**Background**

Clinical and research laboratories mix closed test tubes by hand, one at a time, on small vortex mixers. With batches of fifty this is slow and uneven. They need a bench-top multi-tube vortex mixer that treats a whole batch alike. We expect to sell 1,200 a year.

**Goals**

- Mix 50 closed 12 x 75 mm tubes at once, standing upright. Their lower ends run a circle 3 to 4 mm across, which existing mixing protocols assume.
- Speed set from 500 to 2,500 rpm; timed, continuous and pulsed running.
- Carry 4 kg at top speed, since some users bring heavier vessels in their own racks.
- Give free access to the batch from above, without tools and without loose parts to lay down.
- All controls work with gloves; no key needs more than 5 N.
- Stay in place on a smooth bench at full load and speed.

**Constraints**

- Closed for running: at most 520 mm wide and 280 mm deep, without the mains plug. At most 450 mm high, also while loading, because it stands under a shelf.
- At most 18 kg, so that one person can move it.
- 230 V, 50/60 Hz, through an IEC 60320 C14 inlet; safety to IEC 61010-1.
- Rooms from 4 to 40 °C; wiped with detergent and 70% ethanol.
- Parts and assembly at most 450 euros.

We build laboratory apparatus, with our own machining, sheet-metal work, printing and assembly. Regular suppliers cover castings, forgings, extrusions, pressings, plastic and rubber mouldings, foam, springs, plating, painting, circuit boards and cable sets.

---

## What 2,500 rpm does to 4 kg

I choose a 3.6 mm circle, so the throw is 1.8 mm. At 2,500 rpm (261.8 rad/s) each orbiting kilogram pulls with 0.0018 x 261.8² = 123.4 N. This pull, not the weight, sizes the machine. I design for 4.5 kg, to have something in hand over the 4 kg asked.

If the tubes' tops are held still, only their lower ends orbit, and about half the load counts. With 0.7 kg of moving tray parts the pull is (0.7 + 2.25) x 123.4 = 364 N. A third of the tubes' 278 N, about 93 N, goes into whatever holds the tops.

## Options weighed

| Choice | Taken | Rejected, and why |
|---|---|---|
| Holding the tubes | Padded plate on their tops | Rack and tubes orbit whole: (0.7 + 4.5) x 123.4 = 642 N |
| Guiding the tray | Four bonded rubber mounts | Extra cranks: each needs bearings and an accurately placed bore, against the cost aim |
| Drive | Crank on the motor's shaft | Belt and separate spindle: spares the motor's bearings, but adds spindle, bearings, pulleys and belt |
| Base | 12 mm grey iron | Aluminium is 3.3 kg lighter, and weight alone then no longer holds the empty machine (below) |
| Access | Plate rises and swings on one post | Hinged lid: presses squarely at only one tube height |

## A tray that circles but does not turn

The motor hangs upright under the deck. An eccentric on its 8 mm shaft carries a 15 x 28 x 7 ball bearing, held under the tray. The inner ring floats 1.2 mm above the eccentric's hub, so the tray's weight goes to the mounts and not down the shaft.

Each mount has 26 mm of rubber between its plates and shears by 1.8 mm, or 7%. At about 18 N/mm, four pull back with 4 x 18 x 1.8 = 130 N. If the tops' share is counted on the tray as well, to be safe, the crank carries the other 234 N. With the motor's front race taken at its flange face, 28 mm below the bearing's middle, the shaft sees 234 x 28 / 50.3 = 130 MPa. The pull turns with the shaft, so this stress is steady, and even plain steel yields only at about 235 MPa. That is acceptable in steel but hard on a small motor's bearings.

The load turns relative to the outer ring, so that ring is pressed in; the inner ring may slide. The counterweight fills the space inside the bearing holder, yet balances only about a sixth of the bare tray.

The deck is 1.5 mm sheet. A 3 mm plate, 120 mm square, is spot welded under it at the motor. Even if the layers could slide, the pair is (3³ + 1.5³) / 1.5³ = 9 times as stiff as the sheet.

The holes in which the supports orbit would let a spill through the deck. Fifty tubes of 5 ml hold 0.25 litre; if all of it stayed on the 384 x 190 mm deck, it would stand 250,000 / (384 x 190) = 3.4 mm deep. A collar 8 mm high therefore rings each hole. A rubber hood on the support orbits over it, with a skirt that hangs 2.5 mm below the collar's top and clears it by about 1 mm. A gaiter would close the hole fully, but would flex 2,500 times a minute. A rubber seal on the deck closes the 0.9 mm gap round each post.

## Staying on the bench

Empty, the unbalanced pull is about 72 N at 130 mm, or 9.4 N m. The weight resists with 160 N x 0.069 m = 11.0 N m about the feet's centres. An aluminium base would leave 8.8 N m. An iron base of 20 mm would take the machine past 18 kg. The larger counterweight called for below changes the empty pull, so iron has to be weighed against aluminium again once its size is known.

At full load weight is not enough, so the feet are suction cups. With all the pull at tray height, each of two cups holds (364 x 0.135 - 204 x 0.069) / (2 x 0.138) = 127 N. The tubes' share acts nearly 60 mm higher, which brings this to about 185 N, and a diagonal pull loads one corner cup with about 210 N. A 54 mm cup mouth gives 232 N at full vacuum.

## Clamping tubes, then getting at them

Two 22 mm posts, 351 mm apart, guide the plate in acetal sleeves. A three-wing knob on each side drives an M6 screw against the post. At 2 N m it presses with about 2 / (0.2 x 0.006) = 1.7 kN, which holds some 250 N at a friction of 0.15.

U-bolts tie the posts to the housing's side walls 15 mm below the deck. With 75 mm tubes the screws sit 191 mm above the U-bolts, and half the sway bends a post by 46 x 191³ / (3 x 193,000 x 11,500) = 0.05 mm. A 12 mm post would bend by 0.5 mm. The housing's rear seams are welded, so the rear wall takes this sway.

The tall post has a groove 1.5 mm deep. Raised 92 mm off 75 mm tubes, the plate hangs by its screw on the groove's lower shoulder and swings over the short post.

## Controls in the wedge at the front

The front cover leans back 30 degrees and holds the board, displays, keys and rocker switch. Each key is a 3 N snap dome under 0.254 mm film.

## Pieces, materials and processes at 1,200 a year

Volume and the cost aim favour laser cutting, bending and bar turning over press tools and dies.

| Pieces | Material | Process and what it asks |
|---|---|---|
| Base | Cast iron | Sand cast, milled; draft, machined rim round an as-cast field |
| Housing, front cover, motor plate | Steel DC01 | Laser, bend, powder; one bend radius, holes clear of bends |
| Tray | Aluminium 5052-H32 | Laser, bend, powder; open corners |
| Top plate | Aluminium 6061-T6 | Laser; coated after the bosses are welded in |
| Bosses, bearing holder, support ends, deck collars | Aluminium 6061-T6 | Turned; bosses bored after welding |
| Eccentric | Steel 11SMnPb30 | Turned and milled |
| Posts | Stainless 303 | Turned from stock diameter |
| Saddles; shims | Aluminium 5052-H32; stainless 304 | Laser; saddles then drilled |
| Sleeves | Acetal | Turned |
| Feet; knobs | Nitrile; phenolic | Pressed over steel screws; draft |
| Splash hoods, post seals | Nitrile | Moulded; draft on the hoods' skirts |
| Pads, rack | Foam | Cut; rack holes bored |
| Key overlay; spacer; windows | Polycarbonate; PET; PET | Formed and routed; die cut; laser |
| Key circuit, control board | FR4 | Etched and assembled |

Bought: 24 V motor with tachometer, bearing, rubber mounts, 100 VA transformer, fused inlet, splash-proof rocker switch, domes, displays, U-bolts, plugs and fasteners.

## Order of assembly

1. Build the four supports and screw them and the transformer to the base.
2. Fit inlet, wiring, motor, shims, saddles and loose U-bolts to the housing. Lower it over the supports: their 19 mm tops pass through 35 mm deck holes.
3. Stand the posts, set them with a finished top plate as gauge, and tighten the screws and U-bolts. Slide the post seals down and bed them in silicone sealant.
4. Complete the front cover, plug it in and screw it on.
5. Bed the deck collars and the splash hoods in silicone sealant. Fit the eccentric, then the tray with its bearing, then the feet.
6. Assemble the top plate and slide it on.

## Check against the brief

The model that follows still lacks the shielded counterweight called for under "Staying in place"; it can't be released until that and the changes named below are in.

- **50 tubes:** met for number and size; 10 x 5 holes of 12.8 mm. To be tested: only friction and the plate's pressure keep the rack from sliding on its pad.
- **Circle 3 to 4 mm:** 3.6 mm at the crank. To be tested at the tubes, which stand on foam, and at the tray's corners: its twisting resonance with 4.5 kg is estimated at 2,600 to 2,850 rpm, just above top speed. That is too close: the mounts have to be stiffer in shear, and the crank's load worked out anew.
- **500 to 2,500 rpm:** the motor is rated 3,500 rpm; control under load is to be tested, as are the timed, continuous and pulsed modes.
- **4 kg at top speed:** to be tested. Shaft stress is acceptable, but continuous full load shortens the motor bearings' life. How far is still to be worked out from the motor maker's ratings, with the crank's new load acting 28 mm above the flange and the larger counterweight pulling against it, and the hours wanted have to be asked of the buyer. If the life falls short, the motor needs larger bearings or the crank its own spindle.
- **Access:** met with the plate swung half a turn; at a quarter turn it still covers a corner of the rack. The swinging boss clears the short post by 7 mm, less about 3 mm of droop from sleeve play. The pad's corner has almost no side clearance there and may brush the post, so the pad's corners have to be rounded.
- **Keys up to 5 N:** estimated at 3 + 1.1 = 4.1 N at the click and about 4.5 N at the end of travel; to be tested with gloves, as are the 4 N rocker switch and the knobs.
- **Staying in place:** not met. The most loaded cup needs about 90% of a full vacuum at 4.5 kg, so a dirty or rough bench will not do, and even on a clean one a pressed-on rubber cup can't be relied on for that. The eccentric needs a much larger counterweight, shielded from fingers under the tray, that balances the bare tray and part of the load. Its size has to be worked out for the motor's bearings and for the empty machine too, which it pulls the other way, and the hold then tested.
- **Size:** met; 455 mm over the knobs (457 with both loosened a turn), 235 mm deep, 409 mm high with the plate raised, against 520, 280 and 450 mm.
- **Mass:** met as drawn; 16.3 kg against 18 kg. The larger counterweight and its shield have to fit within the 1.7 kg left.
- **Supply and inlet:** met for the C14 inlet and 230 V, for which the transformer is wound. Its rating for both 50 and 60 Hz isn't shown and has to be written into its order.
- **IEC 61010-1:** to be tested. Housing, base and cover are earthed. The collars stand 8 mm high against a spill 3.4 mm deep, hoods cover them, seals close the gaps round the posts, and the rocker switch, over which a spill can then run, is a splash-proof one. The motor's pilot ends flush with the deck, so a spill also stands over the gap round its shaft. A collar sealed to the deck round the pilot, below the eccentric, has to be added; the model doesn't have one yet. The spill test also has to show that nothing runs down the shaft into the motor, or creeps in round the pilot or under the deck's front edge. As hoods and seals also keep warm air in, the heating has to be tested with them fitted.
- **4 to 40 °C and cleaning:** to be tested, chiefly ethanol on the foam, film and coatings.
- **Cost:** not costed, so the 450 euros aren't shown to be kept; parts and assembly have to be priced before release. Direct drive, bought mounts and bent sheet serve it.

design.py (build123d, millimetres) builds the pieces and their assembly, and ends with product, the parts list, where each made piece names the folder of its shop programs. Its other words: bodies: what moves as one, the first standing still; joins: how the copies of a body hold; joints: a tree, each at 0 in the pose drawn; after: joints that move first; holds_by: the pair that keeps a setting, or hand, or load; loose: taken away before the rest moves; flexible: thin and springy; stops: copies that meet at the end of a range; loops: pins that close a linkage; followers: pushed along until they touch; springs: their two ends; order: each copy with the way it comes from, and how far; show: about six seconds of the product at work; comes_out: pulls right out; along: threaded on before the wire is fixed; beside: lies by the product; flexes: a piece that bends as the hinge; carries: the load of its use; yearly: how many are made in a year; spec: the ratings, loads, sizes and flows of such a product; turn: leaves its place by turning; harnesses: wires and cables with their ends, holds and runs, cut to length; tolerances: datums, sizes and fits that matter, by piece. Part 1 of 2:

FILE: design.py
"""Digital multi-tube vortex mixer. The rear wall faces -y, the control panel +y."""
import math

from build123d import *


UP = (Align.CENTER, Align.CENTER, Align.MIN)
DOWN = (Align.CENTER, Align.CENTER, Align.MAX)
SIDES = (1, -1)

# Feet and base
BASE_W, BASE_REAR, BASE_FRONT, BASE_T, BASE_DRAFT = 375, -90, 96, 12, 1
FOOT_D, FOOT_H, FOOT_HUB, FOOT_LIP, FOOT_HOLLOW = 60, 9, 28, 1, 2.5
FOOT_HEAD_D, FOOT_HEAD_T, FOOT_NECK, FOOT_NECK_L, FOOT_STUD_L = 20, 2, 9, 2.5, 10  # the stud's square neck bears on the base
FEET = [(s * 160, y) for s in SIDES for y in (-62, 76)]  # at the corners, each cup just inside the housing's outline
FIELD_W, FIELD_D, FIELD_DEPTH = 236, 136, 2  # left as cast inside the milled rim
MOTOR_OPENING = 72
CLAMP_HOLES = [(s * 80, 0) for s in SIDES]  # hold the casting on the mill
BASE_TOP = FOOT_H + BASE_T
FIELD_Z = BASE_TOP - FIELD_DEPTH

# Housing and front cover
SHEET, BEND_R = 1.5, 1.5
CASE_W, CASE_H, CASE_REAR, CASE_FRONT = 384, 88, -92, 98
REAR_FLANGE, SEAM = 18, 0.3
DECK_Z = BASE_TOP + CASE_H
REAR_SCREWS = [(x, -82.5) for x in (-114, 0, 114)]
COVER_SCREWS = [(x, 89) for x in (-136, 0, 136)]
CLINCH_HOLE = 6.4  # for M5 clinch nuts
INLET_AT, INLET_CUT, INLET_SCREWS = (-60, 47), (27.5, 31), 36  # x, z on the rear wall
EARTH_AT = (-90, 47)
BASE_EARTH_AT = (112, 75.5)  # x, y on the base's milled rim, just behind the cover
UPPER_PLUG_AT, UPPER_PLUG = (-60, 87), (31, 16.5)
LOWER_PLUG_AT, LOWER_PLUG = (68, 46.5), (31, 15)
SNAP_CUT = (27.2, 12.2)  # cut-out for the rocker and both plugs
BROW_Y, FACE_L, FACE_TILT = 102, 78, 30
COVER_BACK = 81  # edge of both flanges
SIN, COS = math.sin(math.radians(FACE_TILT)), math.cos(math.radians(FACE_TILT))
BROW = (BROW_Y, DECK_Z - SHEET)
NOSE = (BROW_Y + FACE_L * SIN, BROW[1] - FACE_L * COS)
CHIN = (NOSE[0] - (NOSE[1] - BASE_TOP) * COS / SIN, BASE_TOP)
FACE = Plane((0, (BROW[0] + NOSE[0]) / 2, (BROW[1] + NOSE[1]) / 2), x_dir=(-1, 0, 0), z_dir=(0, COS, SIN))
REAR = Plane.XZ.offset(-CASE_REAR)

# Key panel and boards, in the coordinates of the sloping face
PANEL_X, PANEL_W, PANEL_H, PANEL_R = 16, 282, 65, 4
CIRCUIT_T, SPACER_T, FILM, VENT_W = 0.8, 0.2, 0.254, 3  # hard-coated polycarbonate film of 0.010 inch, supple enough for the domes to click through it
KEY_COLUMNS, KEY_ROWS = (20, 87, 106.5, 126), (8, -8)
KEYS = [(x, y) for x in KEY_COLUMNS for y in KEY_ROWS]
KEY_D, KEY_RISE = 12, 0.5
DOME_D, DOME_H, DOME_POCKET, CROWN_D, KEY_TRAVEL = 10, 0.7, 10.6, 5, 0.4
DISPLAYS, DISPLAY_SIZE = [(-8, 0), (58.5, 0)], (30, 14, 7)
WINDOW, WINDOW_POCKET = (36, 22, CIRCUIT_T + SPACER_T), (37, 23)  # level with the spacer: the overlay is sealed on them by 3 to 4 mm of adhesive all round
ROCKER_AT, ROCKER_RIM, ROCKER_OPENING, ROCKER_TILT = (-92, -14), (30, 16), (31, 17), 10
TAIL_AT, TAIL_SLOT = (144, 0), (10, 24)
BOARD_X, BOARD_W, BOARD_H, BOARD_T, STANDOFF_L = 48, 164, 58, 1.6, 8
BOARD_HOLES = [(x, y) for x in (-77, 0, 77) for y in (-24, 24)]
PLUGS = {"J1": (53.5, 18), "J2": (-8.6, 15.5), "J3": (-14, -22), "J4": (-74, 6)}  # pin 1: transformer, motor, tachometer, keys
BOND_AT = (-55, 0)  # the cover's earth stud, clinched in bare steel and masked with its seat
BOARD = FACE * Pos(BOARD_X, 0, -STANDOFF_L) * Rot(0, 180, 0)

# Drive
THROW = 1.8  # half the orbit
MOTOR_D, MOTOR_L, MOTOR_FLANGE, MOTOR_FLANGE_T, MOTOR_PILOT = 58, 92, 60, 7, 22
MOTOR_PCD, SHAFT_D, SHAFT_FLAT, SHAFT_CHAMFER = 70, 8, 3.5, 0.8
DOUBLER_W, DOUBLER_T = 120, 3  # the motor plate, which spreads the orbit's pull into the deck
MOTOR_Z = DECK_Z - SHEET - DOUBLER_T
BEARING_BORE, BEARING_D, BEARING_W = 15, 28, 7  # 6902
BEARING_SEAT = BEARING_D - 0.025  # P7, held to its tight side: the load runs round the outer ring, and warm aluminium grows away from it
JOURNAL_D, FLOAT = BEARING_BORE - 0.01, 1.2  # g6: the inner ring floats above the hub, so the supports carry the load and the motor does not
HOLDER_D, HOLDER_H, HOLDER_PCD, HOLDER_CHAMFER = 48, 14, 40, 0.4
KEY_HOLE, KEY_HOLE_TURN = 3.5, 150
LIP_D, LIP_T, SKIRT_D = 25, 1, 45
WEIGHT_D, WEIGHT_T, WEIGHT_R = SKIRT_D - 1, 4.5, 7.5
HUB_D, HUB_H, JOURNAL_CHAMFER = 18, HOLDER_H - BEARING_W - FLOAT, 0.5
SHAFT_SEAT, REAM_STOCK, REAM_SHORT = 12.5, 0.2, 0.6  # the blind bore's floor stands on the shaft's end
SUPPORT_TAP, PILLAR_TAP, MOUNT_TAP, POST_TAP = (12, 18), (16, 21), (22, 25), (15, 20)  # depth of thread and of drill
TRANSFORMER_X, TRANSFORMER_FEET = 80, [(s * 14, t * 50) for s in SIDES for t in SIDES]
TRANSFORMER_SCREWS = [(TRANSFORMER_X + x, y) for x, y in TRANSFORMER_FEET]

# Tray and its supports
TRAY_W, TRAY_D, TRAY_H, TRAY_T, TRAY_CUT, TRAY_Z = 311, 184, 18, 2, 12, 136
TRAY_OPENING, SPARE_PCD = 26, 57
SUPPORTS = [(s * 136, t * 64) for s in SIDES for t in SIDES]
SUPPORT_D, SUPPORT_HOLE = 19, 35
PILLAR_L, MOUNT_D, MOUNT_H, MOUNT_PLATE, MOUNT_STUD = 45, 30, 30, 2, 20  # a vulcanised mount on each foot: 100 N/mm upright, about 18 sideways
MOUNT_Z = BASE_TOP + PILLAR_L
SUPPORT_L = TRAY_Z - MOUNT_Z - MOUNT_H
HOLDER_Z = TRAY_Z - HOLDER_H
COLLAR_D, COLLAR_H = 39, 8  # rings each support's hole in the deck, clear of the cover screws
HOOD_D, HOOD_H, HOOD_T, HOOD_HUB, HOOD_WALL, HOOD_Z = 48, 7, 2, 23, 1.5, DECK_Z + 5.5  # orbits over the collar and above the cover screws' heads

# Posts
POST_D, POST_SPAN, TALL_L, SHORT_L, POST_CHAMFER = 22, 351, 387, 313, 0.8
POST_HOLE = 23.8  # keeps clear of the bend
POST_SEAL = (28, 4)  # across, high: covers the hole wherever the post is set in it
GROOVE_D, GROOVE_W, GROOVE_BELOW = 19, 17, 17
POST_X, POST_Z = POST_SPAN / 2, BASE_TOP
U_BOLT_Z, U_BOLT_R = 94, 14.5  # clamps each post to its side wall
SHIM_T = 0.5  # behind each saddle; picked from 0 to 1 for the housing's measured width, so that the saddles stand at the posts' span
SADDLE_D, SADDLE_W, SADDLE_T, SADDLE_BACK = 10, 44, 12, CASE_W / 2 - SHEET - SHIM_T - POST_X

# Holes in the base
POST_FEET = ([(s * POST_X, 0) for s in SIDES], 10)  # 1 of play each way: the posts are set with the top plate as the gauge
POST_WASHER = (8.4, 16, 1.6)
POST_SINK_D, POST_SINK_DEPTH = 18, 4  # keeps the heads of the post screws off the bench when the cups lie flat
BASE_HOLES = [(REAR_SCREWS + COVER_SCREWS, 5.5), (CLAMP_HOLES, 6.6), POST_FEET]
BASE_THREADS = [(FEET, 6), (TRANSFORMER_SCREWS + [BASE_EARTH_AT], 4)]
BASE_SINKS = [(SUPPORTS, 6.6, 13.5)]

# Top plate
PLATE_W, PLATE_D, PLATE_T, PLATE_TIP_R, PLATE_Z = 307, 180, 5, 23, 233.5
BOSS_D, BOSS_H, NECK_D, NECK_L, BOSS_CHAMFER = 44, 41, 32, 25, 0.8
SLEEVE_D, SLEEVE_PRESS, SLEEVE_BORE, SLEEVE_LEAD = 26, 0.08, 22.6, 1
SLEEVE_L, SLEEVE_HOLE = BOSS_H + NECK_L, 8  # it lines the whole boss, and the knob's screw passes through it
BARB_D, BARB_LEAD, BARB_L = 26.7, 2, 3.1  # a barb at the sleeve's tip snaps into a recess in the neck
RECESS_D, RECESS_L = 27, 3.5
SLEEVE_RIM_D, SLEEVE_RIM_T = 31, 2
KNOB_Z = 11  # above the plate
KNOB_R, KNOB_L, KNOB_HUB, KNOB_HUB_L, KNOB_WING, KNOB_DISH, KNOB_SWEEP = 19, 21, 16, 8, 5.5, 2, 2
STUD_L, STUD_OUT = 30, 20
PAD = (305, 178, 25)
BOSS_Z = PLATE_Z + PLATE_T
SLEEVE_SEAT = SLEEVE_D + SLEEVE_PRESS
SLEEVE_PROFILE = [(SLEEVE_D - 0.6, 0), (BARB_D, BARB_LEAD), (BARB_D, BARB_L), (SLEEVE_SEAT, BARB_L),
                  (SLEEVE_SEAT, SLEEVE_L), (SLEEVE_RIM_D, SLEEVE_L), (SLEEVE_RIM_D, SLEEVE_L + SLEEVE_RIM_T)]  # diameter, and height above the tip

# Rack for 50 tubes 12 x 75, on the bench with the lower pad
RACK, RACK_HOLE, RACK_MOUTH, RACK_PITCH, RACK_COUNT = (241, 140, 51), 12.8, 14.8, (23, 26), (10, 5)
RACK_FLOOR, SPARE_Y = 6, 300

# Bought parts
INLET_T, INLET_BEHIND, INLET_PINS = 3, 24, {"L": (7, -3), "N": (-7, -3), "PE": (0, -7)}  # IEC 60320 C14
RIM_T, SWITCH_DEEP, SWITCH_TABS, TAB_L, LUG_T, TOOTHED_T, NUT3_H, NUT4_H = 2, 14, (-9, 0), 8, 0.8, 0.5, 2.4, 3.2
INLET_PIN_L = {"L": 12, "N": 12, "PE": 15}  # earth makes first
EARTH_STACK = [k * (TOOTHED_T + NUT4_H + LUG_T) for k in range(3)]  # washer and nut on the wall, on the inlet's ring terminal and on that of the links
TAB_W, TAB_REACH, TAB_H = 6.3, 8, 11  # earth tabs on base and cover
TIE_MOUNTS = [(-35, -42, 180), (42, -25, 270), (42, 45, 270), (15, 42, 0), (-42, 20, 90), (-22, 42, 0)]  # x, y, turn: under the motor plate
TIE_H, TIE_EAR, TIE_EAR_T = 5, 10.5, 1.5
TIES = [Location((x, y), turn) * Rot(0, 180, 0) for x, y, turn in TIE_MOUNTS]
BOBBIN, BOBBIN_Z, COIL_X, PRIMARY_TABS = (70, 54, 42), 37, 29, (14, 2)  # tabs for the primary on one side of the core, leads of the secondary on the other
U_BOLT_LEG, SET_SCREW_L = 26, 6
HEADS = {("ISO7045", 3): (5.6, 2.4, True), ("ISO7045", 4): (8, 3.1, True), ("ISO7045", 5): (9.5, 3.7, True), ("ISO7046", 3): (5.5, 1.65, True),
         ("ISO7048", 4): (7, 2.6, True), ("ISO7380", 4): (7.6, 2.2, False), ("ISO7380", 8): (14, 4.4, False), ("ISO10642", 6): (13.4, 3.7, False)}  # across, high, cross recess
SCREWS = {"Base screw": ("ISO7045", 5, 20), "Cover screw": ("ISO7045", 5, 8), "Tray screw": ("ISO7045", 5, 12), "Transformer screw": ("ISO7045", 4, 10),
          "Earth screw": ("ISO7048", 4, 20), "Board screw": ("ISO7045", 3, 6), "Inlet screw": ("ISO7046", 3, 10), "Motor screw": ("ISO7380", 4, 10),
          "Holder screw": ("ISO7380", 4, 8), "Support screw": ("ISO10642", 6, 25), "Post screw": ("ISO7380", 8, 20), "Base earth screw": ("ISO7045", 4, 8)}

# Inside the rocker switch: a fork on the rocker throws the contact blade over centre against a sprung plunger
SWITCH_POCKET, SWITCH_FLOOR, PIVOT_Z, FULCRUM_Z = (20.6, 10.3), -12.5, 1, -11  # heights from the panel's face
STEM_D, STEM_L, STEM_BORE, FORK_L, FORK_PLAY = 5, 9, 3.3, 2.5, 0.05
BLADE_W, BLADE_T, BLADE_ARM, TANG_L, BEAD_D = 4, 0.6, 8, 4, 2
CHEEK, CHEEK_SPAN, CONTACT_X, CONTACT_D = (3, 0.8), 5, 6.5, 2.5
PLUNGER_T, PLUNGER_PIN_D, PLUNGER_PIN_L, PLUNGER_TRAVEL = 1, 2, 3, 0.5
SPRING_WIRE, SPRING_D, SPRING_COILS, SPRING_FREE, SPRING_L = 0.4, 3, 7, 9, 6.5
BLADE_TILT = math.degrees(math.asin((PIVOT_Z - FULCRUM_Z) / TANG_L * math.sin(math.radians(ROCKER_TILT)))) - ROCKER_TILT
BEAD_REACH = TANG_L * math.sin(math.radians(BLADE_TILT)) / math.sin(math.radians(ROCKER_TILT))  # from the rocker's pivot, at rest
PLUNGER_Z = BEAD_D / 2 + PLUNGER_T - BEAD_REACH


def folded(points, t, r):
    """The section of a sheet that is bent along these outside corners; the metal lies to their left."""
    with BuildSketch(mode=Mode.PRIVATE) as section:
        with BuildLine():
            FilletPolyline(*points, radius=r + t)
            offset(amount=t, side=Side.LEFT)
        make_face()
    return section.sketch


def base_casting(stock=0):
    with BuildPart() as casting:
        with BuildSketch():
            with Locations((0, (BASE_REAR + BASE_FRONT) / 2)):
                RectangleRounded(BASE_W, BASE_FRONT - BASE_REAR, 3)
        extrude(amount=BASE_T + stock, taper=BASE_DRAFT)
        with BuildSketch():
            Circle(MOTOR_OPENING / 2)
        extrude(amount=BASE_T, taper=-2 * BASE_DRAFT, mode=Mode.SUBTRACT)
        with BuildSketch(Plane.XY.offset(BASE_T - FIELD_DEPTH)):
            RectangleRounded(FIELD_W, FIELD_D, 10)
        extrude(amount=FIELD_DEPTH + stock, taper=-45, mode=Mode.SUBTRACT)
    return casting.part


def make_base():
    with BuildPart() as base:
        add(base_casting())
        for places, d in BASE_HOLES + BASE_THREADS:
            with Locations(*places):
                Hole(d / 2)
        for places, d, sink in BASE_SINKS:
            with Locations(*[Location(p, (180, 0, 0)) for p in places]):
                CounterSinkHole(d / 2, sink / 2, counter_sink_angle=90)
        with Locations(*POST_FEET[0]):
            Cylinder(POST_SINK_D / 2, POST_SINK_DEPTH, align=UP, mode=Mode.SUBTRACT)
    return base.part


def make_foot():
    with BuildPart() as foot:
        with BuildSketch(Plane.XZ):
            Polygon((0, FOOT_HOLLOW), (FOOT_HUB / 2, FOOT_HOLLOW), (FOOT_D / 2 - 3, 0), (FOOT_D / 2, 0), (FOOT_D / 2, FOOT_LIP),
                    (FOOT_HUB / 2 + 1, FOOT_H - 2), (FOOT_HUB / 2, FOOT_H), (0, FOOT_H), align=None)
        revolve(axis=Axis.Z)
        add(foot_stud(), mode=Mode.SUBTRACT)
    return foot.part


def foot_stud():
    return Pos(0, 0, FOOT_H) * make_foot_stud()


def motor_holes():
    with BuildSketch(mode=Mode.PRIVATE) as holes:
        Circle(MOTOR_PILOT / 2 + 0.15)
        with PolarLocations(MOTOR_PCD / 2, 4, 45):
            Circle(2.25)
    return holes.sketch


def make_motor_plate():
    with BuildPart() as plate:
        with BuildSketch():
            RectangleRounded(DOUBLER_W, DOUBLER_W, 10)
            add(motor_holes(), mode=Mode.SUBTRACT)
            with Locations(*[(tie * Pos(0, TIE_EAR)).position for tie in TIES]):  # for clinch studs
                Circle(2, mode=Mode.SUBTRACT)
        extrude(amount=DOUBLER_T)
    return plate.part


def make_housing():
    # Both rear seams are TIG welded over their height and dressed flush, as they carry the sway of the posts; the beads are not drawn
    w, bend, low = CASE_W / 2, SHEET + BEND_R, -CASE_H
    with BuildPart() as housing:  # the deck's top is z = 0
        with BuildSketch(Plane.XZ.offset(-CASE_FRONT)):
            add(folded([(w, low), (w, 0), (-w, 0), (-w, low)], SHEET, BEND_R))
        extrude(amount=CASE_FRONT - CASE_REAR - bend)
        with BuildSketch(Plane.YZ):
            add(folded([(0, 0), (CASE_REAR, 0), (CASE_REAR, low), (CASE_REAR + REAR_FLANGE, low)], SHEET, BEND_R))
        extrude(amount=w - bend, both=True)
        with Locations((0, CASE_REAR + SHEET / 2, low / 2)):  # the rear wall laps the sides
            Box(CASE_W, SHEET, CASE_H - 2 * bend)
        with Locations(*[(s * (w - SHEET / 2), CASE_REAR + SHEET + SEAM + bend / 2, low) for s in SIDES]):
            Box(SHEET, bend, CASE_H - bend, align=UP)
        with BuildSketch(Plane.XY.offset(low)):
            with Locations(*SUPPORTS):  # room for the rear supports
                Circle(MOUNT_D / 2 + 2)
            with Locations(*REAR_SCREWS):
                Circle(CLINCH_HOLE / 2)
        extrude(amount=SHEET, mode=Mode.SUBTRACT)
        with BuildSketch():
            add(motor_holes())
            with Locations(*SUPPORTS):
                Circle(SUPPORT_HOLE / 2)
            with GridLocations(POST_SPAN, 0, 2, 1):
                Circle(POST_HOLE / 2)
            with Locations(*COVER_SCREWS):
                Circle(2.75)
        extrude(amount=-SHEET, mode=Mode.SUBTRACT)
        with BuildSketch(Plane.YZ):
            with Locations(*[(s * U_BOLT_R, U_BOLT_Z - DECK_Z) for s in SIDES]):
                Circle(3.3)
        extrude(amount=w, both=True, mode=Mode.SUBTRACT)
        with BuildSketch(REAR.shift_origin((0, CASE_REAR, -DECK_Z))):
            with Locations(INLET_AT):
                RectangleRounded(*INLET_CUT, 1.5)
                with GridLocations(INLET_SCREWS, 0, 2, 1):
                    Circle(1.7)
            with Locations(EARTH_AT):
                Circle(2.15)
            with Locations(UPPER_PLUG_AT, LOWER_PLUG_AT):
                Rectangle(*SNAP_CUT)
        extrude(amount=-SHEET, mode=Mode.SUBTRACT)
    return housing.part


def make_front_cover():
    w, bend, back = CASE_W / 2, SHEET + BEND_R, CASE_FRONT + SEAM
    with BuildPart() as cover:  # in the product's frame
        with BuildSketch(Plane.YZ.offset(w)):
            Polygon((back, BASE_TOP), CHIN, NOSE, BROW, (back, BROW[1]), align=None)
        extrude(amount=-SHEET)
        mirror(about=Plane.YZ)
        with Locations(FACE):
            Box(CASE_W, 2 * FACE_L, 2 * bend, mode=Mode.SUBTRACT)
        with BuildSketch(Plane(FACE.origin, FACE.x_dir, -FACE.y_dir)):
            add(folded([(w, -bend - 1), (w, 0), (-w, 0), (-w, -bend - 1)], SHEET, BEND_R))
        extrude(amount=FACE_L / 2 - bend, both=True)
        with BuildSketch(Plane.YZ):
            add(folded([(COVER_BACK, BASE_TOP), CHIN, NOSE, BROW, (COVER_BACK, BROW[1])], SHEET, BEND_R))
        extrude(amount=w - bend - SEAM, both=True)
        with Locations(*COVER_SCREWS):
            Cylinder(CLINCH_HOLE / 2, DECK_Z, align=UP, mode=Mode.SUBTRACT)
        with BuildSketch(FACE):
            with Locations(*DISPLAYS):
                Rectangle(DISPLAY_SIZE[0] + 1, DISPLAY_SIZE[1] + 1)
            with Locations(ROCKER_AT):
                Rectangle(*SNAP_CUT)
            with Locations(TAIL_AT):
                RectangleRounded(*TAIL_SLOT, 2)
            with Locations(*[(BOARD_X + x, y) for x, y in BOARD_HOLES]):
                Circle(2.1)
            with Locations(BOND_AT):
                Circle(2)
        extrude(amount=-SHEET, mode=Mode.SUBTRACT)
    return cover.part


def key_layer(t, window):
    """One layer of the membrane key panel, with its openings."""
    with BuildPart() as layer:
        with BuildSketch():
            with Locations((PANEL_X, 0)):
                RectangleRounded(PANEL_W, PANEL_H, PANEL_R)
            with Locations(*DISPLAYS):
                RectangleRounded(*window, 1, mode=Mode.SUBTRACT)
            with Locations(ROCKER_AT):
                RectangleRounded(*ROCKER_OPENING, 1, mode=Mode.SUBTRACT)
        extrude(amount=t)
    return layer.part


def make_key_circuit():
    return key_layer(CIRCUIT_T, WINDOW_POCKET)


def make_key_spacer():
    with BuildPart() as spacer:
        add(key_layer(SPACER_T, WINDOW_POCKET))
        with BuildSketch():
            with Locations(*KEYS):
                Circle(DOME_POCKET / 2)
            with Locations(*[(KEY_COLUMNS[0], y) for y in KEY_ROWS]):  # a pressed key's air spreads to the other pockets
                Rectangle(KEY_COLUMNS[-1] - KEY_COLUMNS[0], VENT_W, align=(Align.MIN, Align.CENTER))
        extrude(amount=SPACER_T, mode=Mode.SUBTRACT)
    return spacer.part


def key_pillows(z):
    with BuildPart(mode=Mode.PRIVATE) as pillows:
        with Locations(*[(x, y, z) for x, y in KEYS]):
            Cone(KEY_D / 2 + KEY_RISE, KEY_D / 2, KEY_RISE, align=UP)
    return pillows.part


def make_key_overlay():
    with BuildPart() as overlay:
        add(key_layer(FILM, DISPLAY_SIZE[:2]))
        add(key_pillows(FILM))
        add(key_pillows(0), mode=Mode.SUBTRACT)
    return overlay.part


def make_window():
    with BuildPart() as window:
        with BuildSketch():
            RectangleRounded(*WINDOW[:2], 1)
        extrude(amount=WINDOW[2])
    return window.part


def make_control_board():
    with BuildPart() as board:
        with BuildSketch():
            RectangleRounded(BOARD_W, BOARD_H, 2)
            with Locations(*BOARD_HOLES):
                Circle(1.6, mode=Mode.SUBTRACT)
        extrude(amount=BOARD_T)
    return board.part


def tapped(d, core, thread, deep):
    """A blind thread from z = 0 downward, with its core hole and the drill's point."""
    with BuildPart(mode=Mode.PRIVATE) as hole:
        with BuildSketch(Plane.XZ):
            Polygon((0, 0), (0, -deep - 0.3 * core), (core / 2, -deep), (core / 2, -thread), (d / 2, -thread), (d / 2, 0), align=None)
        revolve(axis=Axis.Z)
    return hole.part


def make_support_foot():
    with BuildPart() as foot:
        Cylinder(MOUNT_D / 2, PILLAR_L, align=UP)
        add(tapped(6, 5, *PILLAR_TAP), rotation=(180, 0, 0), mode=Mode.SUBTRACT)
        with Locations((0, 0, PILLAR_L)):
            add(tapped(8, 6.8, *MOUNT_TAP), mode=Mode.SUBTRACT)
    return foot.part


def make_support_top():
    with BuildPart() as top:
        Cylinder(SUPPORT_D / 2, SUPPORT_L, align=UP)
        add(tapped(8, 6.8, *MOUNT_TAP), rotation=(180, 0, 0), mode=Mode.SUBTRACT)
        with Locations((0, 0, SUPPORT_L)):
            add(tapped(5, 4.2, *SUPPORT_TAP), mode=Mode.SUBTRACT)
    return top.part


def make_deck_collar():
    return ring(SUPPORT_HOLE, COLLAR_D, COLLAR_H)


def make_splash_hood():
    r, under = HOOD_D / 2, HOOD_H - HOOD_T
    with BuildPart() as hood:  # the skirt's mouth is z = 0
        with BuildSketch(Plane.XZ):
            Polygon((SUPPORT_D / 2, 0), (HOOD_HUB / 2, 0), (HOOD_HUB / 2 + 0.2, under), (r - HOOD_WALL - 0.2, under), (r - HOOD_WALL, 0),
                    (r, 0), (r - 0.3, HOOD_H - 0.5), (SUPPORT_D / 2, HOOD_H), align=None)
        revolve(axis=Axis.Z)
    return hood.part


def make_post_seal():
    return ring(POST_D, *POST_SEAL)


def make_eccentric():
    """The journal is on the z axis, the motor's bore THROW behind it."""
    with BuildPart() as eccentric:
        with BuildSketch() as weight:
            Circle(WEIGHT_D / 2)
            Rectangle(WEIGHT_D, WEIGHT_D, align=(Align.CENTER, Align.MIN), mode=Mode.SUBTRACT)
            Circle(HUB_D / 2)
            fillet(weight.vertices().filter_by_position(Axis.X, -HUB_D / 2, HUB_D / 2), WEIGHT_R)
        extrude(amount=WEIGHT_T)
        Cylinder(HUB_D / 2, HUB_H, align=UP)
        Cylinder(JOURNAL_D / 2, HOLDER_H, align=UP)
        chamfer(eccentric.edges().sort_by(Axis.Z)[-1], JOURNAL_CHAMFER)
        with Locations((0, -THROW)):
            Cylinder((SHAFT_D - REAM_STOCK) / 2, SHAFT_SEAT, align=UP, mode=Mode.SUBTRACT)
            Cylinder(SHAFT_D / 2, SHAFT_SEAT - REAM_SHORT, align=UP, mode=Mode.SUBTRACT)
        with Locations(Location((0, -THROW, HUB_H / 2), (-90, 0, 0))):
            Cylinder(2, HUB_D, align=UP, mode=Mode.SUBTRACT)
    return eccentric.part


def make_bearing_holder():
    with BuildPart() as holder:
        Cylinder(HOLDER_D / 2, HOLDER_H, align=UP)
        chamfer(holder.edges().filter_by(GeomType.CIRCLE), HOLDER_CHAMFER)
        Cylinder(SKIRT_D / 2, HOLDER_H - BEARING_W - LIP_T, align=UP, mode=Mode.SUBTRACT)
        with Locations((0, 0, HOLDER_H)):
            CounterBoreHole(LIP_D / 2, BEARING_SEAT / 2, BEARING_W)
            with PolarLocations(HOLDER_PCD / 2, 4, 45):
                Hole(2)
        with Locations(Rot(0, 0, KEY_HOLE_TURN) * Location((0, 0, HUB_H / 2), (0, 90, 0))):  # reaches the set screw with the tray on
            Cylinder(KEY_HOLE / 2, HOLDER_D, align=UP, mode=Mode.SUBTRACT)
    return holder.part


def make_tray():
    bend = 2 * TRAY_T
    with BuildPart() as tray:
        for across, along, plane in ((TRAY_W / 2, TRAY_D / 2, Plane.XZ), (TRAY_D / 2, TRAY_W / 2, Plane.YZ)):
            with BuildSketch(plane):
                add(folded([(-across, TRAY_H), (-across, 0), (across, 0), (across, TRAY_H)], TRAY_T, TRAY_T))
            extrude(amount=along - bend, both=True)
        for half, plane in ((TRAY_W / 2 - bend, Plane.XZ), (TRAY_D / 2 - bend, Plane.YZ)):  # the rims' ends slope
            with BuildSketch(plane):
                Polygon((half, bend), (half, TRAY_H), (half - TRAY_CUT, TRAY_H), align=None)
                mirror(about=Plane.YZ)
            extrude(amount=TRAY_W, both=True, mode=Mode.SUBTRACT)
        Hole(TRAY_OPENING / 2)
        with PolarLocations(HOLDER_PCD / 2, 4, 45):
            Hole(2.25)
        with PolarLocations(SPARE_PCD / 2, 4):
            Hole(2)
        with Locations(*SUPPORTS):
            Hole(2.75)
    return tray.part


def post(length, groove):
    with BuildPart() as rod:
        Cylinder(POST_D / 2, length, align=UP)
        chamfer(rod.edges().filter_by(GeomType.CIRCLE), POST_CHAMFER)
        if groove:
            with BuildSketch(Plane.XY.offset(length - GROOVE_BELOW)):
                Circle(POST_D)
                Circle(GROOVE_D / 2, mode=Mode.SUBTRACT)
            extrude(amount=-GROOVE_W, mode=Mode.SUBTRACT)
            shoulder = rod.faces().filter_by(Plane.XY).sort_by(Axis.Z)[-2]  # the sleeve rises past it; the lower one carries the screw
            chamfer(shoulder.outer_wire().edges(), POST_CHAMFER)
        add(tapped(8, 6.8, *POST_TAP), rotation=(180, 0, 0), mode=Mode.SUBTRACT)
    return rod.part


def make_tall_post():
    return post(TALL_L, True)


def make_short_post():
    return post(SHORT_L, False)


def make_saddle():
    with BuildPart() as saddle:  # about the post's axis; its back faces the side wall
        with BuildSketch():
            with Locations((SADDLE_BACK - SADDLE_D / 2, 0)):
                RectangleRounded(SADDLE_D, SADDLE_W, 1)
            Circle(POST_D / 2, mode=Mode.SUBTRACT)
        extrude(amount=SADDLE_T)
        with Locations(*[Location((SADDLE_BACK, s * U_BOLT_R, SADDLE_T / 2), (0, 90, 0)) for s in SIDES]):
            Hole(3.3)
    return saddle.part


def make_saddle_shim():
    with BuildPart() as shim:
        with BuildSketch():
            RectangleRounded(SADDLE_W, SADDLE_T, 1)
            with GridLocations(2 * U_BOLT_R, 0, 2, 1):
                Circle(3.3, mode=Mode.SUBTRACT)
        extrude(amount=SHIM_T)
    return shim.part


def make_top_plate():
    corner = Vector(PLATE_W / 2 - POST_X, PLATE_D / 2)
    turn = math.atan2(corner.Y, corner.X) - math.acos(PLATE_TIP_R / corner.length)
    tangent = (POST_X + PLATE_TIP_R * math.cos(turn), PLATE_TIP_R * math.sin(turn))
    with BuildPart() as plate:
        with BuildSketch():
            with BuildLine():
                FilletPolyline((0, PLATE_D / 2), (PLATE_W / 2, PLATE_D / 2), tangent, radius=6)
                RadiusArc(tangent, (POST_X + PLATE_TIP_R, 0), PLATE_TIP_R)
                mirror(about=Plane.XZ)
                mirror(about=Plane.YZ)
            make_face()
            with GridLocations(POST_SPAN, 0, 2, 1):
                Circle(NECK_D / 2 + 0.15, mode=Mode.SUBTRACT)
        extrude(amount=PLATE_T)
    return plate.part


def make_boss():
    with BuildPart() as boss:  # the shoulder on the plate is z = 0
        Cylinder(BOSS_D / 2, BOSS_H, align=UP)
        Cylinder(NECK_D / 2, NECK_L, align=DOWN)
        Hole(SLEEVE_D / 2)
        rims = boss.edges().filter_by(GeomType.CIRCLE).group_by(Axis.Z)
        chamfer([rims[0].sort_by(SortBy.RADIUS)[-1], *rims[-1]], BOSS_CHAMFER)
        with Locations((0, 0, -NECK_L)):
            Cylinder(RECESS_D / 2, RECESS_L, align=UP, mode=Mode.SUBTRACT)
        with Locations(Location((0, 0, KNOB_Z), (0, 90, 0))):
            Cylinder(3, BOSS_D, align=UP, mode=Mode.SUBTRACT)
    return boss.part


def make_sleeve():
    with BuildPart() as sleeve:  # the rim's underside is z = 0
        with BuildSketch(Plane.XZ):
            Polygon((0, -SLEEVE_L), *[(d / 2, z - SLEEVE_L) for d, z in SLEEVE_PROFILE], (0, SLEEVE_RIM_T), align=None)
        revolve(axis=Axis.Z)
        Hole(SLEEVE_BORE / 2)
        chamfer(sleeve.edges().filter_by(GeomType.CIRCLE).group_by(SortBy.RADIUS)[0], SLEEVE_LEAD)
        with Locations(Location((0, 0, KNOB_Z - BOSS_H), (0, 90, 0))):
            Cylinder(SLEEVE_HOLE / 2, SLEEVE_D, align=UP, mode=Mode.SUBTRACT)
    return sleeve.part


def make_knob():
    with BuildPart() as knob:  # the hub's face is z = 0
        with BuildSketch(Plane.XY.offset(KNOB_HUB_L)) as wings:
            Circle(KNOB_HUB / 2)
            with PolarLocations(KNOB_R / 2, 3):
                RectangleRounded(KNOB_R, KNOB_WING, 2)
            fillet([v for v in wings.vertices() if math.hypot(v.X, v.Y) < KNOB_HUB / 2 + 0.1], 5)
        extrude(amount=KNOB_L - KNOB_HUB_L, taper=1)
        extrude(knob.faces().sort_by(Axis.Z)[0], amount=KNOB_SWEEP, taper=1)
        with BuildSketch(Plane.XZ):  # the wings sweep back from the hub
            Polygon((KNOB_HUB / 2 + 1, KNOB_HUB_L - KNOB_SWEEP), (KNOB_R + 1, KNOB_HUB_L), (KNOB_R + 1, 0), align=None)
        revolve(axis=Axis.Z, mode=Mode.SUBTRACT)
        Cone(KNOB_HUB / 2 - 0.3, KNOB_HUB / 2 - 0.1, KNOB_HUB_L, align=UP)
        dish = (KNOB_R ** 2 + KNOB_DISH ** 2) / (2 * KNOB_DISH)
        with Locations((0, 0, KNOB_L - KNOB_DISH + dish)):
            Sphere(dish, rotation=(90, 0, 0), mode=Mode.SUBTRACT)
        with Locations((0, 0, KNOB_HUB_L - KNOB_SWEEP)), PolarLocations(KNOB_R - 6, 3):  # cored from below
            Cone(1.2, 1, 6, align=UP, mode=Mode.SUBTRACT)
        add(knob_stud(), mode=Mode.SUBTRACT)
    return knob.part


def knob_stud():
    return Pos(0, 0, STUD_L - STUD_OUT) * make_hex_screw(STUD_L)


def make_pad():
    with BuildPart() as pad:
        Box(*PAD, align=UP)
    return pad.part


def make_rack():
    with BuildPart() as rack:
        Box(*RACK, align=UP)
        with Locations((0, 0, RACK[2])), GridLocations(*RACK_PITCH, *RACK_COUNT):  # for 12 x 75 test tubes
            CounterSinkHole(RACK_HOLE / 2, RACK_MOUTH / 2, RACK[2] - RACK_FLOOR, counter_sink_angle=90)
    return rack.part


# Bought parts

def make_motor():
    with BuildPart() as motor:  # the flange's face is z = 0
        with BuildSketch():
            RectangleRounded(MOTOR_FLANGE, MOTOR_FLANGE, 4)
            with PolarLocations(MOTOR_PCD / 2, 4, 45):
                Circle(2, mode=Mode.SUBTRACT)
        extrude(amount=-MOTOR_FLANGE_T)
        Cylinder(MOTOR_D / 2, MOTOR_L, align=DOWN)
        Cylinder(MOTOR_PILOT / 2, DECK_Z - MOTOR_Z, align=UP)
        Cylinder(SHAFT_D / 2 + 0.02, 40, mode=Mode.SUBTRACT)
    return motor.part


def make_motor_shaft():
    top = HOLDER_Z + SHAFT_SEAT - MOTOR_Z
    with BuildPart() as shaft:
        with Locations((0, 0, top)):
            Cylinder(SHAFT_D / 2 - 0.005, top + 19.9, align=DOWN)
        chamfer(shaft.edges().sort_by(Axis.Z)[-1], SHAFT_CHAMFER)
        with Locations((0, SHAFT_FLAT, top)):
            Box(SHAFT_D, 1, SHAFT_SEAT, align=(Align.CENTER, Align.MIN, Align.MAX), mode=Mode.SUBTRACT)
        with Locations((0, 0, DECK_Z - MOTOR_Z + 0.1)):
            Cylinder(5, 1.5, align=UP)
    return shaft.part


def ring(bore, d, t):
    with BuildPart() as part:
        Cylinder(d / 2, t, align=UP)
        Hole(bore / 2)
    return part.part


def make_transformer():
    with BuildPart() as transformer:  # EI 84 core in a foot frame
        Box(44, 84, 72, align=UP)
        with Locations((0, 0, BOBBIN_Z)):
            Box(*BOBBIN)
            with Locations(*[(COIL_X, (BOBBIN[1] + TAB_L) / 2, z) for z in PRIMARY_TABS]):
                Box(0.8, TAB_L, 4.8)
        Box(44, 112, 1.5, align=UP)
        with Locations(*TRANSFORMER_FEET):
            Hole(2.25)
    return transformer.part


def make_inlet():
    """IEC 60320 C14, earth pin lowest, under a drawer for a 5 x 20 fuse."""
    with BuildPart() as inlet:
        with BuildSketch():
            x = INLET_SCREWS / 2 + 5
            flange = Polygon((x, 0), (14.5, 17), (-14.5, 17), (-x, 0), (-14.5, -17), (14.5, -17), align=None)
            fillet(flange.vertices(), 4)
        extrude(amount=INLET_T)
        with BuildSketch():
            RectangleRounded(INLET_CUT[0] - 0.4, INLET_CUT[1] - 0.4, 2)
        extrude(amount=-INLET_BEHIND)
        with BuildSketch(Plane.XY.offset(INLET_T)):
            Polygon((12.3, 3.3), (-12.3, 3.3), (-12.3, -8.3), (-7.3, -13.3), (7.3, -13.3), (12.3, -8.3), align=None)
        extrude(amount=-16.5, mode=Mode.SUBTRACT)
        with BuildSketch(Plane.XY.offset(INLET_T)):
            with Locations((0, 9.5)):
                Rectangle(25, 9)
                Rectangle(24, 8, mode=Mode.SUBTRACT)
            with Locations((0, 4)):
                Rectangle(9, 2)
        extrude(amount=-1.5, mode=Mode.SUBTRACT)
        for pin, (x, y) in INLET_PINS.items():
            with Locations((x, y, INLET_T - 16.5)):
                Box(2, 4, INLET_PIN_L[pin], align=UP)
        with Locations(*[(x, y, -INLET_BEHIND) for x, y in INLET_PINS.values()]):
            Box(0.8, 4.8, TAB_L, align=DOWN)
        with Locations((0, 0, INLET_T)), GridLocations(INLET_SCREWS, 0, 2, 1):
            CounterSinkHole(1.7, 2.8, counter_sink_angle=90)
    return inlet.part


def snap_frame(rim, deep):
    """A bezel and a body with two barbs, for the snap cut-out."""
    end = SNAP_CUT[0] / 2 - 0.15
    with BuildPart(mode=Mode.PRIVATE) as frame:
        with BuildSketch():
            RectangleRounded(*rim, 0.8)
        extrude(amount=RIM_T)
        Box(2 * end, SNAP_CUT[1] - 0.3, deep, align=DOWN)
        with BuildSketch(Plane.XZ):
            Polygon((end, -SHEET), (end, -7), (end + 0.65, -SHEET - 0.1), align=None)
            mirror(about=Plane.YZ)
        extrude(amount=3, both=True)
    return frame.part


def make_plug(rim, recess, r):
    with BuildPart() as plug:
        add(snap_frame(rim, 8))
        Box(SNAP_CUT[0] - 2.5, SNAP_CUT[1] - 2.5, 8, align=DOWN, mode=Mode.SUBTRACT)
        with BuildSketch(Plane.XY.offset(RIM_T)):
            RectangleRounded(*recess, r)
        extrude(amount=-0.8, mode=Mode.SUBTRACT)
    return plug.part


def make_switch_housing():
    # The middle tab ends in the blade's two cheeks, the outer one in the fixed contact; both are drawn in one with the moulding
    # The seals round the rocker and under the rim are not drawn
    with BuildPart() as housing:
        add(snap_frame(ROCKER_RIM, SWITCH_DEEP))
        Box(*SWITCH_POCKET, -2 * SWITCH_FLOOR, mode=Mode.SUBTRACT)
        with Locations((0, 0, SWITCH_FLOOR)):
            with GridLocations(0, CHEEK_SPAN, 1, 2):
                Box(*CHEEK, FULCRUM_Z - SWITCH_FLOOR, align=UP)
            with GridLocations(2 * CONTACT_X, 0, 2, 1):  # the fixed contact, and the moulded rest for off
                Cylinder(CONTACT_D / 2, FULCRUM_Z - BLADE_T / 2 - SWITCH_FLOOR, align=UP)
        with Locations((0, 0, FULCRUM_Z)):
            Cylinder(BLADE_T / 2 + 0.02, CHEEK_SPAN + CHEEK[1], rotation=(90, 0, 0), mode=Mode.SUBTRACT)
        with Locations((0, 0, PIVOT_Z)):
            Cylinder(0.65, 11.4, rotation=(90, 0, 0), mode=Mode.SUBTRACT)
        with Locations(*[(x, 0, -SWITCH_DEEP) for x in SWITCH_TABS]):
            Box(0.8, 4.8, TAB_L, align=DOWN)
    return housing.part


def make_switch_rocker():
    rise = 10 * math.tan(math.radians(ROCKER_TILT))
    with BuildPart() as rocker:  # about its pivot
        with BuildSketch(Plane.XZ):
            Circle(10)
            Polygon((0, 1.8), (-10, 1.8 + rise), (-10, -2), (10, -2), (10, 1.8 + rise), align=None, mode=Mode.INTERSECT)
        extrude(amount=5, both=True)
        Cylinder(0.6, 11.3, rotation=(90, 0, 0))
        Cylinder(STEM_D / 2, STEM_L, align=DOWN)
        with Locations((0, 0, -STEM_L)):
            Cylinder(STEM_BORE / 2, STEM_L + PLUNGER_Z + SPRING_L, align=UP, mode=Mode.SUBTRACT)
            Box(BEAD_D + FORK_PLAY, STEM_D, FORK_L, align=UP, mode=Mode.SUBTRACT)
    return rocker.part


def make_switch_plunger():
    with BuildPart() as plunger:  # the spring's seat is z = 0
        Cylinder(SPRING_D / 2, PLUNGER_T, align=DOWN)
        Cylinder(PLUNGER_PIN_D / 2, PLUNGER_PIN_L, align=UP)
    return plunger.part


def make_contact_blade():
    with BuildPart() as blade:  # about the lugs on which it rocks; each arm lands flat
        with BuildSketch(Plane.XZ):
            for turn, length in ((BLADE_TILT, BLADE_ARM), (90, TANG_L), (180 - BLADE_TILT, BLADE_ARM)):
                Rectangle(length, BLADE_T, rotation=turn, align=(Align.MIN, Align.CENTER))
            with Locations((0, TANG_L)):
                Circle(BEAD_D / 2)
        extrude(amount=BLADE_W / 2, both=True)
        Cylinder(BLADE_T / 2, CHEEK_SPAN + CHEEK[1], rotation=(90, 0, 0))
    return blade.part


def make_display():
    with BuildPart() as display:
        Box(*DISPLAY_SIZE, align=UP)
    return display.part


def make_dome():
    """The rim of a snap dome, which stands on its two lands."""
    with BuildPart() as dome:
        Cone(DOME_D / 2, CROWN_D / 2 + 0.3, KEY_TRAVEL + 0.1, align=UP)
        Cone(DOME_D / 2 - 0.6, CROWN_D / 2, KEY_TRAVEL, align=UP, mode=Mode.SUBTRACT)
        Hole(CROWN_D / 2 + 0.02)
    return dome.part


def make_dome_crown():
    with BuildPart() as crown:
        Cone(CROWN_D / 2, CROWN_D / 4, DOME_H - KEY_TRAVEL, align=UP)
    return crown.part


def make_tie_mount():
    with BuildPart() as mount:  # the wires run along x, over the bridge
        with BuildSketch():
            SlotCenterPoint((0, TIE_EAR / 2), (0, TIE_EAR), 9.5)
        extrude(amount=TIE_EAR_T)
        Box(9.5, 6, TIE_H, align=UP)
        with Locations((0, 0, TIE_EAR_T)):
            Box(5, 6, 2, align=UP, mode=Mode.SUBTRACT)
        with Locations((0, TIE_EAR)):
            Hole(2.2)
    return mount.part


def make_earth_tab():
    with BuildPart() as tag:
        Cylinder(4, LUG_T, align=UP)
        Box(TAB_REACH, TAB_W, LUG_T, align=(Align.MAX, Align.CENTER, Align.MIN))
        with Locations((-TAB_REACH, 0)):
            Box(LUG_T, TAB_W, TAB_H, align=UP)
        Hole(2.15)
    return tag.part


def make_foot_stud():
    with BuildPart() as stud:  # the neck's shoulder is z = 0
        Cylinder(3, FOOT_STUD_L, align=UP)
        chamfer(stud.edges().sort_by(Axis.Z)[-1], 0.6)
        Box(FOOT_NECK, FOOT_NECK, FOOT_NECK_L, align=DOWN)
        with Locations((0, 0, -FOOT_NECK_L)):
            Cylinder(FOOT_HEAD_D / 2, FOOT_HEAD_T, align=DOWN)
    return stud.part


def make_mount_plate():
    with BuildPart() as plate:  # its seat is z = 0
        Cylinder(MOUNT_D / 2 - 0.3, MOUNT_PLATE, align=UP)
        Cylinder(4, MOUNT_STUD, align=DOWN)
        chamfer(plate.edges().sort_by(Axis.Z)[0], 1)
    return plate.part


def make_mount_rubber():
    with BuildPart() as rubber:  # sheared by the crank's throw
        for y, z in ((0, MOUNT_PLATE), (THROW, MOUNT_H - MOUNT_PLATE)):
            with BuildSketch(Pos(0, y, z)):
                Circle(MOUNT_D / 2)
        loft()
    return rubber.part

def make_u_bolt():
    with BuildPart() as bolt:
        with BuildLine() as path:
            Line((U_BOLT_LEG, U_BOLT_R), (0, U_BOLT_R))
            ThreePointArc((0, U_BOLT_R), (-U_BOLT_R, 0), (0, -U_BOLT_R))
            Line((0, -U_BOLT_R), (U_BOLT_LEG, -U_BOLT_R))
        with BuildSketch(Plane.YZ.offset(U_BOLT_LEG)):
            with Locations((U_BOLT_R, 0)):
                Circle(3)
        sweep(path=path.line)
    return bolt.part


def make_screw(kind, d, length):
    """A pan, button or countersunk screw, with a cross recess or a hexagon socket."""
    head, high, cross = HEADS[kind, d]
    r, sunk = head / 2, kind in ("ISO7046", "ISO10642")
    with BuildPart() as screw:
        with BuildSketch(Plane.XZ):
            with BuildLine():
                shank = [(0, -length), (0.38 * d, -length), (d / 2, 0.12 * d - length)]
                if sunk:
                    Polyline(*shank, (d / 2, d / 2 - r), (r, 0), (0, 0), close=True)
                else:
                    edge, crown = (0.45 * high, 0.6 * r) if cross else (0.15 * high, 0.4 * r)
                    Polyline((crown, high), (0, high), *shank, (d / 2, 0), (r, 0), (r, edge))
                    RadiusArc((crown, high), (r, edge), r if cross else 1.2 * r)
            make_face()
        revolve(axis=Axis.Z)
        with BuildSketch(Plane.XY.offset(0 if sunk else high)):
            if cross:
                Rectangle(0.9 * d, 0.2 * d)
                Rectangle(0.2 * d, 0.9 * d)
            else:
                RegularPolygon(0.31 * d, 6, major_radius=False)
        extrude(amount=-0.5 * high, mode=Mode.SUBTRACT)
    return screw.part


def make_hex_screw(length):
    with BuildPart() as screw:
        with BuildSketch():
            RegularPolygon(5, 6, major_radius=False)
        extrude(amount=4)
        Cylinder(3, length, align=DOWN)
        chamfer(screw.edges().sort_by(Axis.Z)[0], 0.6)
    return screw.part


def make_set_screw():
    with BuildPart() as screw:
        Cylinder(2, SET_SCREW_L, align=DOWN)
        chamfer(screw.edges().sort_by(Axis.Z)[0], 0.45)
        with BuildSketch():
            RegularPolygon(1, 6, major_radius=False)
        extrude(amount=-2.3, mode=Mode.SUBTRACT)
    return screw.part


def make_nut(d, flats, high):
    with BuildPart() as nut:
        with BuildSketch():
            RegularPolygon(flats / 2, 6, major_radius=False)
            Circle(d / 2, mode=Mode.SUBTRACT)
        extrude(amount=high)
    return nut.part


def make_lock_nut(d, flats, high, overall):
    with BuildPart() as nut:
        add(make_nut(d, flats, high))
        Cylinder(0.45 * flats, overall, align=UP)
        Hole(d / 2)
    return nut.part


def make_clinch_nut():
    with BuildPart() as nut:
        Cylinder(4.35, 2, align=UP)
        Cylinder(CLINCH_HOLE / 2, 0.9, align=DOWN)
        Hole(2.5)
    return nut.part


def make_stud():
    with BuildPart() as stud:
        Cylinder(2, 12, align=UP)
        chamfer(stud.edges().sort_by(Axis.Z)[-1], 0.45)
    return stud.part


FLIP = Rot(180, 0, 0)
ORBIT = Pos(0, THROW, 0)
POSTS = [Rot(0, 0, turn) * Pos(POST_X, 0, 0) for turn in (0, 180)]  # tall, short; x points outward
KNOBS = [p * Pos(POST_D / 2 + STUD_OUT, 0, BOSS_Z + KNOB_Z) * Rot(0, 90, 0) * Rot(0, 0, -90) for p in POSTS]
WALLS = [p * Location(Plane((CASE_W / 2 - POST_X, 0, U_BOLT_Z), (0, 1, 0), (1, 0, 0))) for p in POSTS]
LEGS = [wall * Pos(s * U_BOLT_R, 0, 0) for wall in WALLS for s in SIDES]
INLET, EARTH, SWITCH = REAR * Pos(*INLET_AT), REAR * Pos(*EARTH_AT), FACE * Pos(*ROCKER_AT)
ROCKER, BLADE = SWITCH * Pos(0, 0, PIVOT_Z) * Rot(0, -ROCKER_TILT, 0), SWITCH * Pos(0, 0, FULCRUM_Z) * Rot(0, BLADE_TILT, 0)  # switched off
PLUNGER = ROCKER * Pos(0, 0, PLUNGER_Z)
EARTH_INSIDE, BOND, BASE_EARTH = EARTH * FLIP * Pos(0, 0, SHEET), FACE * Pos(*BOND_AT) * FLIP, Pos(*BASE_EARTH_AT, BASE_TOP)
BONDS = [BOND * Pos(0, 0, SHEET), BASE_EARTH]
ANCHORS = [Pos(0, 0, MOTOR_Z) * tie for tie in TIES]
COIL = Pos(TRANSFORMER_X, BOBBIN[1] / 2, FIELD_Z + BOBBIN_Z) * Rot(90, 0, 0)  # the bobbin's front

if __name__ == "__main__":
    foot, support_foot, support_top, mount_plate, mount_rubber = make_foot(), make_support_foot(), make_support_top(), make_mount_plate(), make_mount_rubber()
    saddle, shim, boss, sleeve, knob, pad, window = make_saddle(), make_saddle_shim(), make_boss(), make_sleeve(), make_knob(), make_pad(), make_window()
    foot_screw, knob_screw, u_bolt, clinch_nut, tie_mount = make_foot_stud(), make_hex_screw(STUD_L), make_u_bolt(), make_clinch_nut(), make_tie_mount()
    screw = {name: make_screw(*size) for name, size in SCREWS.items()}
    nut4, lock_nut3, lock_nut4, lock_nut6 = make_nut(4, 7, NUT4_H), make_lock_nut(3, 5.5, NUT3_H, 4), make_lock_nut(4, 7, NUT4_H, 5), make_lock_nut(6, 10, 5.2, 7)
    washer, post_washer, toothed, stud, earth_tab = ring(6.4, 12, 1.6), ring(*POST_WASHER), ring(4.3, 8, TOOTHED_T), make_stud(), make_earth_tab()
    standoff, display, dome, crown = ring(3, 4.2, STANDOFF_L), make_display(), make_dome(), make_dome_crown()
    deck_collar, splash_hood, post_seal = make_deck_collar(), make_splash_hood(), make_post_seal()
    assembly = Compound(children=[
        Pos(0, 0, FOOT_H) * make_base(),  # Base-1
        *[Pos(x, y) * foot for x, y in FEET],  # Foot
        *[Pos(x, y, FOOT_H) * foot_screw for x, y in FEET],  # Foot stud
        Pos(0, 0, DECK_Z) * make_housing(),  # Housing-1
        Pos(0, 0, MOTOR_Z) * make_motor_plate(),  # Motor plate-1
        make_front_cover(),  # Front cover-1
        *[Pos(x, y, BASE_TOP + SHEET) * clinch_nut for x, y in REAR_SCREWS + COVER_SCREWS],  # Clinch nut
        *[Pos(x, y, DECK_Z - 2 * SHEET) * FLIP * clinch_nut for x, y in COVER_SCREWS],  # Clinch nut
        *[Pos(x, y, FOOT_H) * FLIP * screw["Base screw"] for x, y in REAR_SCREWS + COVER_SCREWS],  # Base screw
        *[Pos(x, y, DECK_Z) * screw["Cover screw"] for x, y in COVER_SCREWS],  # Cover screw
        *[Pos(x, y, BASE_TOP) * support_foot for x, y in SUPPORTS],  # Support foot
        *[Pos(x, y, MOUNT_Z) * mount_plate for x, y in SUPPORTS],  # Mount lower plate
        *[Pos(x, y, MOUNT_Z) * mount_rubber for x, y in SUPPORTS],  # Mount rubber
        *[ORBIT * Pos(x, y, MOUNT_Z + MOUNT_H) * FLIP * mount_plate for x, y in SUPPORTS],  # Mount upper plate
        *[ORBIT * Pos(x, y, MOUNT_Z + MOUNT_H) * support_top for x, y in SUPPORTS],  # Support top
        *[Pos(x, y, DECK_Z) * deck_collar for x, y in SUPPORTS],  # Deck collar
        *[ORBIT * Pos(x, y, HOOD_Z) * splash_hood for x, y in SUPPORTS],  # Splash hood
        *[p * Pos(0, 0, DECK_Z) * post_seal for p in POSTS],  # Post seal
        *[Pos(x, y, FOOT_H) * FLIP * screw["Support screw"] for x, y in SUPPORTS],  # Support screw
        Pos(0, 0, MOTOR_Z) * make_motor(),  # Motor-1
        Pos(0, 0, MOTOR_Z) * make_motor_shaft(),  # Motor shaft-1
        *[Pos(0, 0, DECK_Z) * p * screw["Motor screw"] for p in PolarLocations(MOTOR_PCD / 2, 4, 45)],  # Motor screw
        ORBIT * Pos(0, 0, HOLDER_Z) * make_eccentric(),  # Eccentric-1
        Location((0, SHAFT_FLAT + SET_SCREW_L, HOLDER_Z + HUB_H / 2), (-90, 0, 0)) * make_set_screw(),  # Set screw-1
        ORBIT * Pos(0, 0, TRAY_Z - BEARING_W) * ring(BEARING_BORE, 19.2, BEARING_W),  # Bearing inner ring-1
        ORBIT * Pos(0, 0, TRAY_Z - BEARING_W) * ring(19.3, BEARING_D, BEARING_W),  # Bearing outer ring-1
        ORBIT * Pos(0, 0, HOLDER_Z) * make_bearing_holder(),  # Bearing holder-1
        ORBIT * Pos(0, 0, TRAY_Z) * make_tray(),  # Tray-1
        *[ORBIT * Pos(0, 0, TRAY_Z + TRAY_T) * p * screw["Holder screw"] for p in PolarLocations(HOLDER_PCD / 2, 4, 45)],  # Holder screw
        *[ORBIT * Pos(x, y, TRAY_Z + TRAY_T) * screw["Tray screw"] for x, y in SUPPORTS],  # Tray screw
        POSTS[0] * Pos(0, 0, POST_Z) * make_tall_post(),  # Tall post-1
        POSTS[1] * Pos(0, 0, POST_Z) * make_short_post(),  # Short post-1
        *[p * Pos(0, 0, FOOT_H + POST_SINK_DEPTH) * FLIP * post_washer for p in POSTS],  # Post washer
        *[p * Pos(0, 0, FOOT_H + POST_SINK_DEPTH - POST_WASHER[2]) * FLIP * screw["Post screw"] for p in POSTS],  # Post screw
        *[p * Pos(U_BOLT_R - 3 - POST_D / 2, 0, U_BOLT_Z) * u_bolt for p in POSTS],  # U-bolt
        *[p * Pos(0, 0, U_BOLT_Z - SADDLE_T / 2) * saddle for p in POSTS],  # Saddle
        *[wall * Pos(0, 0, -SHEET - SHIM_T) * shim for wall in WALLS],  # Saddle shim
        *[leg * washer for leg in LEGS],  # Washer
        *[leg * Pos(0, 0, 1.6) * lock_nut6 for leg in LEGS],  # U-bolt nut
        Pos(0, 0, PLATE_Z) * make_top_plate(),  # Top plate-1
        *[p * Pos(0, 0, BOSS_Z) * boss for p in POSTS],  # Boss
        *[p * Pos(0, 0, BOSS_Z + BOSS_H) * sleeve for p in POSTS],  # Sleeve
        *[k * knob for k in KNOBS],  # Knob
        *[k * Pos(0, 0, STUD_L - STUD_OUT) * knob_screw for k in KNOBS],  # Knob stud
        Pos(0, 0, PLATE_Z - PAD[2]) * pad,  # Pad-1
        Pos(0, SPARE_Y, 0) * pad,  # Pad-2
